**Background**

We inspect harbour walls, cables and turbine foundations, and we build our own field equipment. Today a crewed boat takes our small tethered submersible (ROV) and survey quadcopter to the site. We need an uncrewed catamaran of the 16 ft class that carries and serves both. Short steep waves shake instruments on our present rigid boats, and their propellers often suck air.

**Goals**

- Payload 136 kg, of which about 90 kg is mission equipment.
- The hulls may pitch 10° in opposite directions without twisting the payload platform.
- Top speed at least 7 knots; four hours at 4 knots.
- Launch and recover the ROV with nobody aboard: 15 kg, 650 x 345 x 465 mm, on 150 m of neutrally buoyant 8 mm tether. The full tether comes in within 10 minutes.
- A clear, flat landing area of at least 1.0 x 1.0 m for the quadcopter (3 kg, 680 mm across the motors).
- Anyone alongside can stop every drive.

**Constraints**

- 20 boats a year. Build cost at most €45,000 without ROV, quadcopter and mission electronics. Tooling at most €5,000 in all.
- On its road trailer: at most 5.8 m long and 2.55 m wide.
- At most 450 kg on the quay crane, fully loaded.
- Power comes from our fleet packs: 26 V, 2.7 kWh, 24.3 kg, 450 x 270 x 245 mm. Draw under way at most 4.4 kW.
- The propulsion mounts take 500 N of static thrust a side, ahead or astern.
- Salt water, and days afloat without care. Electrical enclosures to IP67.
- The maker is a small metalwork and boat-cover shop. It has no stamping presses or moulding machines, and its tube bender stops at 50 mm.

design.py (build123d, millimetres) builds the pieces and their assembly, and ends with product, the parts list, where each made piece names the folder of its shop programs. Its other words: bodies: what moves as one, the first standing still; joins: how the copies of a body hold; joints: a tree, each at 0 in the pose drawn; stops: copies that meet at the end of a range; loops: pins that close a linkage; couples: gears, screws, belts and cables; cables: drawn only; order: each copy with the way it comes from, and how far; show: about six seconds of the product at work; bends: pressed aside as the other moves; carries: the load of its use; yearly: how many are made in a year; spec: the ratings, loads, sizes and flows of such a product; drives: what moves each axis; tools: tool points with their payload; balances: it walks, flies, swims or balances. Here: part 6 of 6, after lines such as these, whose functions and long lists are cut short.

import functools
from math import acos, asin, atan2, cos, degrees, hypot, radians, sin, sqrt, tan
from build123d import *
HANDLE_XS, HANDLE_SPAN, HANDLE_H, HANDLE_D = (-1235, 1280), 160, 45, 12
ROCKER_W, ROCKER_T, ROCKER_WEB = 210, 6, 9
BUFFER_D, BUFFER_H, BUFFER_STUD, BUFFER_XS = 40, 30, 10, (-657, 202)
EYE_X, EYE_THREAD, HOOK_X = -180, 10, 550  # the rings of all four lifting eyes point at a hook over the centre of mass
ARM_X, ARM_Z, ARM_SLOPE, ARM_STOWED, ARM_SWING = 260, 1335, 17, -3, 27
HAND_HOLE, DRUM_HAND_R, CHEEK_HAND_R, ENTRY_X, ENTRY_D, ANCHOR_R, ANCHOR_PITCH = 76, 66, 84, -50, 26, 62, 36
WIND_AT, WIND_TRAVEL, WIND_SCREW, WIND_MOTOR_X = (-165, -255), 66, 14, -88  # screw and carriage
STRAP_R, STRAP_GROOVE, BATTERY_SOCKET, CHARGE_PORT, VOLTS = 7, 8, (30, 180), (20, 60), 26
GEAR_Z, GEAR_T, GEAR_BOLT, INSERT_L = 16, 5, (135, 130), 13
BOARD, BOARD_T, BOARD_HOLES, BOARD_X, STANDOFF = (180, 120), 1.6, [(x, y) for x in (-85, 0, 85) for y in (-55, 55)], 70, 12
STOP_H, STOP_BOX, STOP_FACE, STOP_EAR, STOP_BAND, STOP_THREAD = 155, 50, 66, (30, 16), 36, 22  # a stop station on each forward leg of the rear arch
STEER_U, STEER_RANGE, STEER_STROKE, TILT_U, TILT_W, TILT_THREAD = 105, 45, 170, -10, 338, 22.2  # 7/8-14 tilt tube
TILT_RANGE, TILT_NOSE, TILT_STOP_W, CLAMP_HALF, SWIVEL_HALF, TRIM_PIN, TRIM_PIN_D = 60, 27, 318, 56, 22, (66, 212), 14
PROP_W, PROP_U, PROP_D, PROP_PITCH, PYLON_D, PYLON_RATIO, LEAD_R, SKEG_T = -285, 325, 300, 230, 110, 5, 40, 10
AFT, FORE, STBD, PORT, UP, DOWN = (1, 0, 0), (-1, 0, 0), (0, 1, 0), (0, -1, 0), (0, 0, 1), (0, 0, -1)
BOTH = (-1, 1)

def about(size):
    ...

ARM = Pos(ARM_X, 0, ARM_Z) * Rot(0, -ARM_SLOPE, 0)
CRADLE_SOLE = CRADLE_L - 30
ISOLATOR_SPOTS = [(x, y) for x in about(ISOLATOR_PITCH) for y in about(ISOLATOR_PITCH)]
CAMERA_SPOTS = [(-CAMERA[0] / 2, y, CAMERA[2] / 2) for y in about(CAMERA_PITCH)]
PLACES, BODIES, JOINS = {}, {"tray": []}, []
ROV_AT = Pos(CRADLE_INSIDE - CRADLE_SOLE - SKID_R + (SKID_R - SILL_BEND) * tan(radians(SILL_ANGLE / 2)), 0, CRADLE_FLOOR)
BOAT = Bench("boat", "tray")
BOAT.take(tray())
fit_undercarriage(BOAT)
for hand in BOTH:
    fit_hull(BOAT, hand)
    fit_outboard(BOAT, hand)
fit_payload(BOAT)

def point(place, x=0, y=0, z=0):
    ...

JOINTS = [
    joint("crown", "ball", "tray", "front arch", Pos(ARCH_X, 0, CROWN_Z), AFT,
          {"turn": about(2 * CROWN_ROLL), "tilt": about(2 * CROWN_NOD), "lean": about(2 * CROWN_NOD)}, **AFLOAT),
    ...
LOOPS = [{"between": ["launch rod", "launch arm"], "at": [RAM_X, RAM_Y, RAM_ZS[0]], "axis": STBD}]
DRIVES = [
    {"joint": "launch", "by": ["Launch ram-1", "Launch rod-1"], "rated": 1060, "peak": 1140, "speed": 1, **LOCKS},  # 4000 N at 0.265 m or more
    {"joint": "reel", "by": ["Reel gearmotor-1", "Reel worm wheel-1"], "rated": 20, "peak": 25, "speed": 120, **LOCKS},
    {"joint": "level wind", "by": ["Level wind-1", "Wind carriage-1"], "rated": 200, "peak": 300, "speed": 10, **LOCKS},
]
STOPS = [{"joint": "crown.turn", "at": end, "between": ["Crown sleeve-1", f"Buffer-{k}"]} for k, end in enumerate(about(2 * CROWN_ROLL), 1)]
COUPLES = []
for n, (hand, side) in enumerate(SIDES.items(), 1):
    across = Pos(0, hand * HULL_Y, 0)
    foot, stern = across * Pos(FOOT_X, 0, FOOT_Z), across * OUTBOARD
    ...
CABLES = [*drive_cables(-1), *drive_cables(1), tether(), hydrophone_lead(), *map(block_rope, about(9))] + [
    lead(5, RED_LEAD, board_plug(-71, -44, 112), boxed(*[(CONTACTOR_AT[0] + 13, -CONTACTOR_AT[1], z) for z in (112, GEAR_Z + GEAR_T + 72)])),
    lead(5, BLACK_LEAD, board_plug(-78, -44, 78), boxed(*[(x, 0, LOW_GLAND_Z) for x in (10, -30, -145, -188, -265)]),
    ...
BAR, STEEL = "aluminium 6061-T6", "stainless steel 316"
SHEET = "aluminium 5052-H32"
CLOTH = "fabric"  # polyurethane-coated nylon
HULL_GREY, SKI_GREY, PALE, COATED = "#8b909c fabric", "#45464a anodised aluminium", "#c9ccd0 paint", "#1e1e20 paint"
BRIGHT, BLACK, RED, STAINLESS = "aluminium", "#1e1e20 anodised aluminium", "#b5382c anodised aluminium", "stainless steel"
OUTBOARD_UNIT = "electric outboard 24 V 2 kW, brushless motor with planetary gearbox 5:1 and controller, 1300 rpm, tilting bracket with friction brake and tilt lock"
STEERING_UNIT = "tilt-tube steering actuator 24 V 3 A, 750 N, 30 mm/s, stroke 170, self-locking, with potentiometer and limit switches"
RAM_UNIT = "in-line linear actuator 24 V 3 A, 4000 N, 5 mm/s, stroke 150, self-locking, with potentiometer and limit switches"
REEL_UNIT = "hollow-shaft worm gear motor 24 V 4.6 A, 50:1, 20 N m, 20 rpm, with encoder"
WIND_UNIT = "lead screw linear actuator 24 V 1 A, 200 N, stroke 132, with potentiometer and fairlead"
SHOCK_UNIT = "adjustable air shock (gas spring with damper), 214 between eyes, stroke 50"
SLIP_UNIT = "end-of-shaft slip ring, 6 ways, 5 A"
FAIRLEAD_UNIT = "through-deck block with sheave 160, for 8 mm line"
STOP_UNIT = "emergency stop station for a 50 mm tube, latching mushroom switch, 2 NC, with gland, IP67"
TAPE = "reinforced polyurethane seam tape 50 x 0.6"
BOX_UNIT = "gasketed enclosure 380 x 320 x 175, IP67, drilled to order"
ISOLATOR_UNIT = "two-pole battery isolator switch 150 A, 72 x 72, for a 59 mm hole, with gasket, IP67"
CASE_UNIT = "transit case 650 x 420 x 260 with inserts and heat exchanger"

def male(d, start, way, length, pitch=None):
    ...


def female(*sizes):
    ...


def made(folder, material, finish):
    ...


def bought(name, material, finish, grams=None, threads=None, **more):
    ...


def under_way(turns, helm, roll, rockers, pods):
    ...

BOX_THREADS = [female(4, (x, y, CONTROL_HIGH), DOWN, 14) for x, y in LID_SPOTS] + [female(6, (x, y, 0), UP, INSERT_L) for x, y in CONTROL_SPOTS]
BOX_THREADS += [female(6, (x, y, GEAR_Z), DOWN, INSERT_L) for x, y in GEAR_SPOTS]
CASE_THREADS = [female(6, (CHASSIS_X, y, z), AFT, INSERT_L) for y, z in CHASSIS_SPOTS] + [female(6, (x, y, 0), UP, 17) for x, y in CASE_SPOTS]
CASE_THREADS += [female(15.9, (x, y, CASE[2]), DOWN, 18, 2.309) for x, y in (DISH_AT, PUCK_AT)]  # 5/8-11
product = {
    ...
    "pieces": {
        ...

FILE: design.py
        "Case bearer": made("case_bearer", BAR, COATED),
        "Shelf arm": made("shelf_arm", BAR, COATED),
        "Tall sleeve": made("tall_sleeve", BAR, COATED),
        "Eye sleeve": made("eye_sleeve", BAR, COATED),
        "Short sleeve": made("short_sleeve", BAR, BRIGHT),
        "Middle sleeve": made("middle_sleeve", BAR, BRIGHT),
        "Spacer sleeve": made("spacer_sleeve", BAR, "#b5382c paint"),
        "Pole sleeve": made("pole_sleeve", BAR, BRIGHT),
        "Shelf sleeve": made("shelf_sleeve", BAR, COATED),
        "Tray floor": made("tray_floor", SHEET, SKI_GREY),
        "Rail plate": made("rail_plate", SHEET, BLACK),
        "Battery strap": made("battery_strap", SHEET, BLACK),
        "Strap pad": made("strap_pad", "rubber EPDM", "black rubber"),
        "Deck front": made("deck_front", BAR, BRIGHT),
        "Deck side": made("deck_side", BAR, BRIGHT),
        "Deck corner": made("deck_corner", BAR, BRIGHT),
        "Deck back": made("deck_back", BAR, BRIGHT),
        "Deck beam": made("deck_beam", BAR, BRIGHT),
        "Deck post": made("deck_post", BAR, BRIGHT),
        "Deck panel": made("deck_panel", SHEET, "#d4d4d8 paint"),
        "Deck kerb": made("deck_kerb", BAR, BRIGHT),
        "Deck brace": made("deck_brace", BAR, BRIGHT),
        "Ram bracket": made("ram_bracket", BAR, BRIGHT),
        "Mast": made("mast", BAR, BRIGHT),
        "Mast collar": made("mast_collar", BAR, BRIGHT),
        "Aerial post": made("aerial_post", BAR, COATED),
        "Aerial plate": made("aerial_plate", SHEET, COATED),
        "Camera plate": made("camera_plate", SHEET, COATED),
        "Arm lever": made("arm_lever", BAR, COATED),
        "Lever lug": made("lever_lug", BAR, COATED),
        "Arm collar": made("arm_collar", BAR, COATED),
        "Boom": made("boom", BAR, COATED),
        "Boom gusset": made("boom_gusset", BAR, COATED),
        "Boom brace": made("boom_brace", BAR, BRIGHT),
        "Brace flange": made("brace_flange", BAR, BRIGHT),
        "Cradle rail": made("cradle_rail", BAR, BRIGHT),
        "Cradle cross tube": made("cradle_cross_tube", BAR, BRIGHT),
        "Window guard": made("window_guard", BAR, "#77797a paint"),
        "Cradle angle": made("cradle_angle", BAR, "#77797a paint"),
        "Cradle side": made("cradle_side", SHEET, "#77797a paint"),
        "Cradle flare": made("cradle_flare", SHEET, BRIGHT),
        "Cradle back": made("cradle_back", BAR, "#77797a paint"),
        "Cradle floor": made("cradle_floor", SHEET, "#77797a paint"),
        "Pivot hanger": made("pivot_hanger", BAR, BLACK),
        "Pivot cap": made("pivot_cap", BAR, BLACK),
        "Ram trunnion": made("ram_trunnion", "phosphor bronze", "bronze"),
        "Stand post": made("stand_post", BAR, BRIGHT),
        "Stand rail": made("stand_rail", BAR, BRIGHT),
        "Stand beam": made("stand_beam", BAR, BRIGHT),
        "Stand foot": made("stand_foot", SHEET, BRIGHT),
        "Reel spacer": made("reel_spacer", BAR, "#b5382c paint"),
        "Reel cheek": made("reel_cheek", SHEET, BLACK),

        "Drum flange": made("drum_flange", SHEET, "#2c3a30 paint"),
        "Drum barrel": made("drum_barrel", SHEET, "#2c3a30 paint"),
        "Drum hub": made("drum_hub", BAR, "#2c3a30 paint"),
        "Reel shaft": made("reel_shaft", STEEL, STAINLESS),
        "Bearing carrier": made("bearing_carrier", BAR, BLACK),
        "Tiller": made("tiller", STEEL, STAINLESS),
        "Drag link": made("drag_link", STEEL, STAINLESS),
        "Rod post": made("rod_post", STEEL, STAINLESS),
        "Gear plate": made("gear_plate", SHEET, BRIGHT),
        "Chassis plate": made("chassis_plate", SHEET, BRIGHT),
        "Drive board": made("drive_board", "FR4", "green"),
        "Fill valve": bought("boat fill valve with cap, bonded flange 84", "TPU", "dark grey plastic", 70),
        "Relief valve": bought("boat relief valve 0.21 bar, bonded flange 64", "TPU", "light grey plastic", 45),
        "Bow cap": bought("moulded end cap 200 for inflatable boat tubes", "TPU", "#8b909c plastic", 190),
        "Tube tape": bought(f"{TAPE}, 3.7 m", CLOTH, HULL_GREY, 135),
        "Knee tape": bought(f"{TAPE}, 4.2 m", CLOTH, HULL_GREY, 150),
        "Cone tape": bought(f"{TAPE}, 1 m", CLOTH, HULL_GREY, 35),
        "Baffle tape": bought(f"{TAPE}, 1.3 m", CLOTH, HULL_GREY, 47),
        "Handle": bought("bow handle 160 x 45, M6", BAR, BLACK, 70, [female(6, (x, 0, 0), STBD, 16) for x in about(HANDLE_SPAN)]),
        "Buffer": bought("rubber bump stop 40 x 30 with stud M8 x 10", "rubber", "black rubber", 65, [male(8, (0, 0, 0), DOWN, BUFFER_STUD)]),
        "Pod spring": bought("cellular polyurethane buffer 70 x 70 with stud M10 x 22, 130 N/mm", "foam", "black rubber", 220, [male(10, (0, 0, 0), DOWN, 22)]),
        "Stop sleeve": bought("rubber tube 20 x 28, 90 Shore A, cut to length", "rubber", "black rubber", 45),
        "Pod cushion": bought("closed-cell polyurethane bumper 125, cut to length, 30 N/mm", "foam", "black rubber", 400),
        "Rocker bush": bought("flanged plain bush 16 x 18 x 17, flange 24, acetal", "acetal (POM)", "dark grey plastic", 1.6),
        "Pod bush": bought("flanged plain bush 20 x 23 x 21.5, flange 30, acetal", "acetal (POM)", "dark grey plastic", 3.8),
        "Foot bush": bought("flanged plain bush 25 x 28 x 16.5, flange 35, acetal", "acetal (POM)", "dark grey plastic", 3.8),
        "Link bush": bought("plain bush 10 x 12 x 5, acetal", "acetal (POM)", "dark grey plastic", 0.3),
        "Mast plug": bought("ribbed plug for tube 40 x 3", "TPE", "black rubber", 7),
        "Tube plug 40": bought("ribbed plug for tube 40 x 2", "TPE", "black rubber", 7),
        "Grommet plug": bought("ribbed plug for tube 40 x 2 with a grommet for 6 mm cable", "TPE", "black rubber", 7),
        "Tube plug 50": bought("ribbed plug for a 30 mm bore, head 50", "TPE", "black rubber", 10),
        "Pivot liner": bought("half shell of a split plain bush 50 x 55 x 30, plastic", "PA6", "dark grey plastic", 12),
        "Ball outer ring": bought("spherical plain bearing GE25, stainless, lined", STEEL, STAINLESS, 58),
        "Ball inner ring": bought("spherical plain bearing GE25, stainless, lined", STEEL, STAINLESS, 55),
        "Circlip": bought("bore circlip DIN 472 42 x 1.75", "stainless spring steel 301", STAINLESS, 6, flexible=True),
        "Stop pin": bought("slotted spring pin ISO 8752 6 x 50", "stainless spring steel 301", STAINLESS, 7),
        "Rod pin": bought("slotted spring pin ISO 8752 6 x 28", "stainless spring steel 301", STAINLESS, 4),
        "Rod end": bought("stainless wide-angle rod end M16, lined, 23 kN", STEEL, STAINLESS, 132, [male(16, (0, 0, -26), DOWN, 40)]),
        "Rod end ball": bought("stainless wide-angle rod end M16, lined, 23 kN", STEEL, STAINLESS, 53),
        "Jam nut": bought("ISO4035 M16", STEEL, STAINLESS),
        "Shock damper": bought(SHOCK_UNIT, BAR, BRIGHT, 170),
        "Shock can": bought(SHOCK_UNIT, BAR, BLACK, 200),
        "Drain plug": bought("drain plug M10 x 14 with captive seal, A4", STEEL, STAINLESS, 20, [male(10, (0, 0, 0), DOWN, 14)]),
        "Anode": bought("zinc disc anode 38 x 12", "zinc", "zinc", 94),
        "Lifting eye": bought("eye nut DIN 582 M10, A4", STEEL, STAINLESS, 90, [female(EYE_THREAD, (0, 0, 0), UP, 13)]),
        "Fairlead": bought(FAIRLEAD_UNIT, "PA6-GF30", "black plastic", 260),
        "Fairlead sheave": bought(FAIRLEAD_UNIT, "acetal (POM)", "black plastic", 420),
        "Arch tie": bought("cable tie 4.8 x 300", "PA6", "black plastic", 2),
        "Mast tie": bought("cable tie 4.8 x 200", "PA6", "black plastic", 1.3),
        "Boom tie": bought("cable tie 4.8 x 250", "PA6", "black plastic", 1.6),
        "Stop band": bought("coated stainless cable tie 4.8 x 250", STEEL, "black plastic", 4),
        "Ski cable mount": bought("bonded cable mount 47 x 28 with tie", "PA6", "black plastic", 3),
        "Wide cable mount": bought("bonded cable mount 63 x 28 with tie", "PA6", "black plastic", 3),
        "Single cable mount": bought("bonded cable mount 26 x 28 with tie", "PA6", "black plastic", 1.5),
        "Outboard bracket": bought(OUTBOARD_UNIT, "aluminium A356", PALE, 1400),
        "Swivel bracket": bought(OUTBOARD_UNIT, "aluminium A356", PALE, 1200, [male(TILT_THREAD, (TILT_U, CLAMP_HALF * s, TILT_W), (0, s, 0), 16, 1.814) for s in BOTH]),
        "Outboard leg": bought(OUTBOARD_UNIT, BAR, PALE, 3200),
        "Outboard band": bought(OUTBOARD_UNIT, "PA6", "black plastic", 60),
        "Outboard fin": bought(OUTBOARD_UNIT, "PA6-GF30", "#ee5a24 plastic", 150),
        "Outboard head": bought(OUTBOARD_UNIT, "aluminium A356", "#38383a paint", 1400),
        "Outboard frame": bought(OUTBOARD_UNIT, "aluminium A356", PALE, 550),
        "Pylon": bought(OUTBOARD_UNIT, "aluminium A356", PALE, 2300),
        "Pylon nose": bought(OUTBOARD_UNIT, "aluminium A356", PALE, 500),
        "Pylon seal": bought(OUTBOARD_UNIT, "rubber NBR", "black rubber", 3),
        "Motor controller": bought(OUTBOARD_UNIT, "FR4", "green", 150),
        "Motor stator": bought(OUTBOARD_UNIT, "electrical steel M270-35A", "copper", 1800),
        "Motor rotor": bought(OUTBOARD_UNIT, "steel C45", "steel", 900),
        "Rotor bearing": bought(OUTBOARD_UNIT, "bearing steel 100Cr6", "steel", 22),
        "Ring gear": bought(OUTBOARD_UNIT, "alloy steel 42CrMo4", "steel", 300),
        "Propeller shaft": bought(OUTBOARD_UNIT, STEEL, STAINLESS, 750, [male(10, (PROP_U + 30, 0, 0), AFT, 14)]),
        "Shaft bearing": bought(OUTBOARD_UNIT, "bearing steel 100Cr6", "steel", 39),
        "Lip seal": bought(OUTBOARD_UNIT, "rubber NBR", "black rubber", 6),
        "Propeller": bought("three-blade propeller 300 x 230, pin drive", "PA6-GF30", "#ee5a24 plastic", 420),
        "Steering actuator": bought(STEERING_UNIT, BAR, BRIGHT, 1500, [female(TILT_THREAD, (0, -56, 0), PORT, 18, 1.814)]),
        "Steering rod": bought(STEERING_UNIT, STEEL, STAINLESS, 500),
        "Tilt tube nut": bought("tilt tube nut 7/8-14 with guide sleeve and wiper", BAR, BLACK, 140, [female(TILT_THREAD, (0, 0, 0), UP, 18, 1.814)]),
        "Shoulder screw": bought("low shoulder screw, shoulder 10 x 5.4, M8, A4", STEEL, STAINLESS, 16, [male(8, (0, 0, 0), DOWN, 8)]),
        "Fitted bolt": bought("shoulder screw ISO 7379, shoulder 8 x 16, M6, A4", STEEL, STAINLESS, 14, [male(6, (0, 0, -16), DOWN, 11)]),
        "Launch ram": bought(RAM_UNIT, BAR, BLACK, 1400),
        "Launch rod": bought(RAM_UNIT, STEEL, STAINLESS, 300),
        "Reel gearmotor": bought(REEL_UNIT, "aluminium A380", COATED, 2600),
        "Reel worm wheel": bought(REEL_UNIT, "phosphor bronze", "bronze", 280),
        "Reel bearing outer": bought("BEARING 6004", "stainless steel 420", STAINLESS),
        "Reel bearing inner": bought("BEARING 6004", "stainless steel 420", STAINLESS),
        "Key": bought("parallel key DIN 6885 A 5 x 5 x 25", STEEL, STAINLESS, 5),
        "Slip ring": bought(SLIP_UNIT, BAR, BLACK, 160),
        "Slip ring rotor": bought(SLIP_UNIT, "brass C360", "brass", 50, [male(12, (0, 0, 0), DOWN, 10)]),
        "Level wind": bought(WIND_UNIT, BAR, BRIGHT, 1100, [female(6, (s * ROCKER_W / 2, y, 0), (-s, 0, 0), 14) for s in BOTH for y in about(2 * WIND_SCREW)]),
        "Wind carriage": bought(WIND_UNIT, "acetal (POM)", "black plastic", 90),
        "Tether line": bought("neutrally buoyant ROV tether cable 8 mm, 150 m", "aramid cord and copper pairs in a polyurethane jacket", "#58c84a plastic", 7500),
        "Tether anchor": bought("potted tether termination 8 mm with sealed plug, 2 kN", BAR, BLACK, 70, [female(6, (x, 0, 0), UP, 10) for x in about(ANCHOR_PITCH)]),
        "Block cheeks": bought("snatch block 190", BAR, BRIGHT, 250),
        "Sheave": bought("snatch block 190", "acetal (POM)", "black plastic", 750),
        "Battery": bought("sealed lithium battery 26 V 2.7 kWh, 120 A, with protection, thermistor, keyed socket and fused charge port", "PC-ABS", "#aab2c2 plastic", 24300),
        "Control box": bought(BOX_UNIT, "PC", "#a9abb0 plastic", 1700, BOX_THREADS),
        "Control lid": bought(BOX_UNIT, "PC", "#a9abb0 plastic", 750),
        "Control gasket": bought(BOX_UNIT, "rubber EPDM", "black rubber", 5),
        "Case gasket": bought(CASE_UNIT, "rubber EPDM", "black rubber", 7),
        "Contactor": bought("sealed contactor, normally open, 150 A, coil 24 V 0.15 A", "PBT-GF30", "black plastic", 220),
        "Fuse holder": bought("bolt-down fuse 125 A 58 V in its holder", "PBT-GF30", "black plastic", 90),
        "Stop box": bought(STOP_UNIT, "PC", "black plastic", 90, [female(STOP_THREAD, (STOP_FACE, 0, 0), FORE, INSERT_L + 3, 1.5)]),
        "Stop button": bought(STOP_UNIT, "PA6", "red plastic", 56, [male(STOP_THREAD, (STOP_FACE, 0, 0), FORE, INSERT_L, 1.5)]),
        "Isolator": bought(ISOLATOR_UNIT, "PA6", "red plastic", 330, [female(5, (x, y, 0), UP, INSERT_L) for x, y in ISOLATOR_SPOTS]),
        "Isolator gasket": bought(ISOLATOR_UNIT, "rubber EPDM", "black rubber", 5),
        "Pod junction": bought("sealed junction connector, keyed plugs for 2 x 100 A and 8 x 5 A, IP68", "PA6", "black plastic", 210),
        "Panel socket": bought("keyed charge inlet, panel socket M16, 2 x 16 A, IP68", "PA6", "#22283c plastic", 18, [male(16, (0, 0, 0), DOWN, 16, 1.5)]),
        "Payload socket": bought("keyed panel socket M16, 6 poles, IP68", "PA6", "#22283c plastic", 20, [male(16, (0, 0, 0), DOWN, 16, 1.5)]),
        "Vent plug": bought("membrane vent plug M16 x 1.5, IP68", "PA6", "dark grey plastic", 5, [male(16, (0, 0, 0), DOWN, 13, 1.5)]),
        "Power gland": bought("cable gland M20 x 1.5, long thread, IP68", "PA6", "black plastic", 12, [male(20, (0, 0, 0), DOWN, 13, 1.5)]),
        "Signal gland": bought("cable gland M16 x 1.5, long thread, IP68", "PA6", "black plastic", 7, [male(16, (0, 0, 0), DOWN, 13, 1.5)]),
        "Gland nut M20": bought("gland locknut M20 x 1.5", "PA6", "black plastic", 2, [female(20, (0, 0, 0), UP, 6, 1.5)]),
        "Gland nut M16": bought("gland locknut M16 x 1.5", "PA6", "black plastic", 1.3, [female(16, (0, 0, 0), UP, 5, 1.5)]),
        "Panel seal M16": bought("flat sealing washer 16 x 20 x 1", "rubber EPDM", "black rubber", 0.3),
        "Panel seal M20": bought("flat sealing washer 20 x 25 x 1", "rubber EPDM", "black rubber", 0.3),
        "Standoff": bought("hexagon standoff M3 x 12, male and female", "brass C360", "brass", 2.5, [male(3, (0, 0, 0), DOWN, 6), female(3, (0, 0, STANDOFF), DOWN, 7)]),
        "Case shell": bought(CASE_UNIT, "PP", "#232426 plastic", 6500, CASE_THREADS),
        "Case lid": bought(CASE_UNIT, "PP", "#232426 plastic", 1900),
        "Mission computer": bought("fanless mission computer 9 to 36 V, 45 W", BAR, BLACK, 2200),
        "Network switch": bought("Ethernet switch with tether modem, 8 ports, 24 V 110 W, of which 90 W for PoE through its 48 V booster", BAR, BLACK, 800),
        "Radio and navigator": bought("radio modem, remote stop receiver and GNSS inertial navigator, 24 V 15 W", BAR, BLACK, 800),
        "Dish": bought("flat satellite antenna 370, PoE 40 W, 5/8-11 mount", "ASA", "white plastic", 1600, [male(15.9, (0, 0, 0), DOWN, 15, 2.309)]),
        "GNSS puck": bought("GNSS antenna, 5/8-11 mount", "ASA", "white plastic", 90, [male(15.9, (0, 0, 0), DOWN, 15, 2.309)]),
        "Short whip": bought("whip antenna 2.4 GHz, M16 stud", "PA6-GF30", "black plastic", 70, [male(16, (0, 0, 0), DOWN, 16, 1.5)]),
        "Long whip": bought("whip antenna 900 MHz, M16 stud", "PA6-GF30", "black plastic", 90, [male(16, (0, 0, 0), DOWN, 16, 1.5)]),
        "Bow camera": bought("sealed network camera, PoE 4 W", BAR, BLACK, 220, [female(6, spot, AFT, INSERT_L) for spot in CAMERA_SPOTS]),
        "Dome camera": bought("sealed dome camera, PoE 6 W", BAR, "#9a9a9c paint", 800, [female(8, (0, 0, 0), DOWN, 12)]),
        "Hydrophone": bought("acoustic positioning head 42 x 85 with spigot 36", "PVC", "black plastic", 500),
        "Brace cap": bought("rubber fender cap for a 25 mm tube", "rubber EPDM", "black rubber", 350),
        "Drone": bought("quadcopter, 680 mm", "PA6-GF30", "#26262a plastic", 3000, prop=True),
        "ROV": bought("inspection ROV on a tool skid", "HDPE", "#2a2b2d plastic", 13000, prop=True),
        "ROV float": bought("inspection ROV on a tool skid", "PVC", "#c4dc6a plastic", 2000, prop=True),
        "Pin washer": bought("penny washer M8, 30 x 1.5, A4", STEEL, STAINLESS, 8),
        "Washer M6": bought("ISO7089 M6", STEEL, STAINLESS),
        "Washer M10": bought("ISO7089 M10", STEEL, STAINLESS),
        "Wide washer M10": bought("washer ISO 7093 M10, 30 x 2.5, A4", STEEL, STAINLESS, 12),
        "Set screw": bought("ISO4026 M6x8", STEEL, STAINLESS),
        "Tapping screw": bought("TAPPING 4.8x13", STEEL, STAINLESS),
        "Button screw M3x6": bought("ISO7380 M3x6", STEEL, STAINLESS),
        "Button screw M4x10": bought("ISO7380 M4x10", STEEL, STAINLESS),
        "Button screw M5x12": bought("ISO7380 M5x12", STEEL, STAINLESS),
        "Button screw M5x16": bought("ISO7380 M5x16", STEEL, STAINLESS),
        "Button screw M6x12": bought("ISO7380 M6x12", STEEL, STAINLESS),
        "Button screw M6x16": bought("ISO7380 M6x16", STEEL, STAINLESS),
        "Button screw M6x20": bought("ISO7380 M6x20", STEEL, STAINLESS),
        "Button screw M6x40": bought("ISO7380 M6x40", STEEL, STAINLESS),
        "Button screw M8x16": bought("ISO7380 M8x16", STEEL, STAINLESS),
        "Button screw M8x20": bought("ISO7380 M8x20", STEEL, STAINLESS),
        "Button screw M8x25": bought("ISO7380 M8x25", STEEL, STAINLESS),
        "Button screw M10x25": bought("ISO7380 M10x25", STEEL, STAINLESS),
        "Cap screw M4x35": bought("ISO4762 M4x35", STEEL, STAINLESS),
        "Cap screw M6x30": bought("ISO4762 M6x30", STEEL, STAINLESS),
        "Cap screw M6x45": bought("ISO4762 M6x45", STEEL, STAINLESS),
        "Cap screw M6x55": bought("ISO4762 M6x55", STEEL, STAINLESS),
        "Cap screw M8x35": bought("ISO4762 M8x35", STEEL, STAINLESS),
        "Cap screw M8x50": bought("ISO4762 M8x50", STEEL, STAINLESS),
        "Cap screw M8x55": bought("ISO4762 M8x55", STEEL, STAINLESS),
        "Cap screw M8x65": bought("ISO4762 M8x65", STEEL, STAINLESS),
        "Cap screw M8x70": bought("ISO4762 M8x70", STEEL, STAINLESS),
        "Cap screw M8x80": bought("ISO4762 M8x80", STEEL, STAINLESS),
        "Cap screw M8x90": bought("ISO4762 M8x90", STEEL, STAINLESS),
        "Cap screw M8x100": bought("ISO4762 M8x100", STEEL, STAINLESS),
        "Cap screw M8x150": bought("ISO4762 M8x150", STEEL, STAINLESS),
        "Cap screw M10x55": bought("ISO4762 M10x55", STEEL, STAINLESS),
        "Cap screw M10x85": bought("ISO4762 M10x85", STEEL, STAINLESS),
        "Cap screw M16x90": bought("ISO4762 M16x90", STEEL, STAINLESS),
        "Clinch nut": bought("CLINCH M6", STEEL, STAINLESS),
        "Lock nut M6": bought("ISO7040 M6", STEEL, STAINLESS),
        "Lock nut M8": bought("ISO7040 M8", STEEL, STAINLESS),
        "Lock nut M10": bought("ISO7040 M10", STEEL, STAINLESS),
        "Lock nut M16": bought("ISO7040 M16", STEEL, STAINLESS),
    },
    "bodies": BODIES,
    "joins": JOINS,
    "joints": JOINTS,
    "loops": LOOPS,
    "stops": STOPS,
    "couples": COUPLES,
    "drives": DRIVES,
    "bends": [[f"{soft}-{n}", f"{hard}-{n}"] for soft, hard in (("Pod cushion", "Pod nose"), ("Pod spring", "Spring seat")) for n in (1, 2)],
    # Rails, each side: battery 26 V, 120 A > fuse 125 A > isolator > contactor > red lead > pod junction > outboard, 80 A > black lead > battery.
    # A black lead joins the minus poles of both batteries, so that the drive board and both outboards have one 0 V for their two-wire bus.
    # VBAT 26 V, 25 A: from the port isolator pole to the drive board, and back to the port battery. VM 26 V, 16 A: VBAT through relay K1, for the bridges.
    # VAUX 26 V, 10 A: computer, network switch, radio and the case's fan, 5.2 A together, and the payload socket, 1.5 A. 5 V, 1 A: U1.
    # PoE 48 V, 90 W: from the network switch's booster, for dish (40 W) and cameras (10 W).
    # Charging, 29 V, 13 A a side: from the two outer sockets of the control box straight to each battery's fused charge port.
    # Outboard motors and their Hall sensors: the controller in each pylon, on RS-485 through the yellow cable and the pod junction.
    # Steering actuators, 3 A, with potentiometers: bridges U2 to port and U6 to starboard, through the yellow cables.
    # Launch ram, 3 A: U3. Level wind, 1 A: U4. Reel, 4.6 A: U5. One black cable each carries motor and potentiometer or encoder.
    # Both stop buttons, by a black cable each, and the radio stop: in series with the coils of both contactors and of K1, so that any one cuts every drive.
    # Cameras, dish and tether (through the slip ring): the network switch. Hydrophone: the computer. Whips and GNSS puck: the radio and navigator.
    # A cable of several cores is one line, and its lugs, its plugs and the fan's own lead are not drawn
    "cables": CABLES,
    "order": BOAT.steps,
    "balances": True,  # it floats
    "show": [
        {"move": under_way(3, 35, 11, (-8, 3), (-8, 7)), "seconds": 1.2},
        {"move": under_way(6, -35, -11, (3, -8), (7, -8)), "seconds": 1.6},
        {"move": under_way(8, 0, 0, (0, 0), (0, 0)), "seconds": 1},
        {"move": {"launch": ARM_SWING, "reel": 360, "level wind": -WIND_TRAVEL, "fairlead": 1020, "sheave": -860}, "seconds": 1.4},
        {"move": {"launch": 0, "reel": 0, "level wind": 0, "fairlead": 0, "sheave": 0}, "seconds": 1.2},
    ],
    "tools": [{"on": "Cradle floor-1", "at": point(ARM * ROV_AT, CRADLE_SOLE / 2), "payload_kg": 15}],
    "carries": [{"on": ["Tray floor-1"], "newtons": 1330}],  # the rated 136 kg; it includes the 90 kg of mission equipment that is drawn as well
    "spec": {
        "grams": 290000,  # an estimate: 200 kg of boat with batteries and outboards, and 90 kg of mission equipment
        "size": [5175, 2440, None],
        "volts": VOLTS,
        "watts": 4400,
        "ip": 67,  # of the control box and the case
        "loads": [{"on": f"Transom pad-{n}", "newtons": 500, "way": FORE} for n in (1, 2)],  # static thrust
    },
}
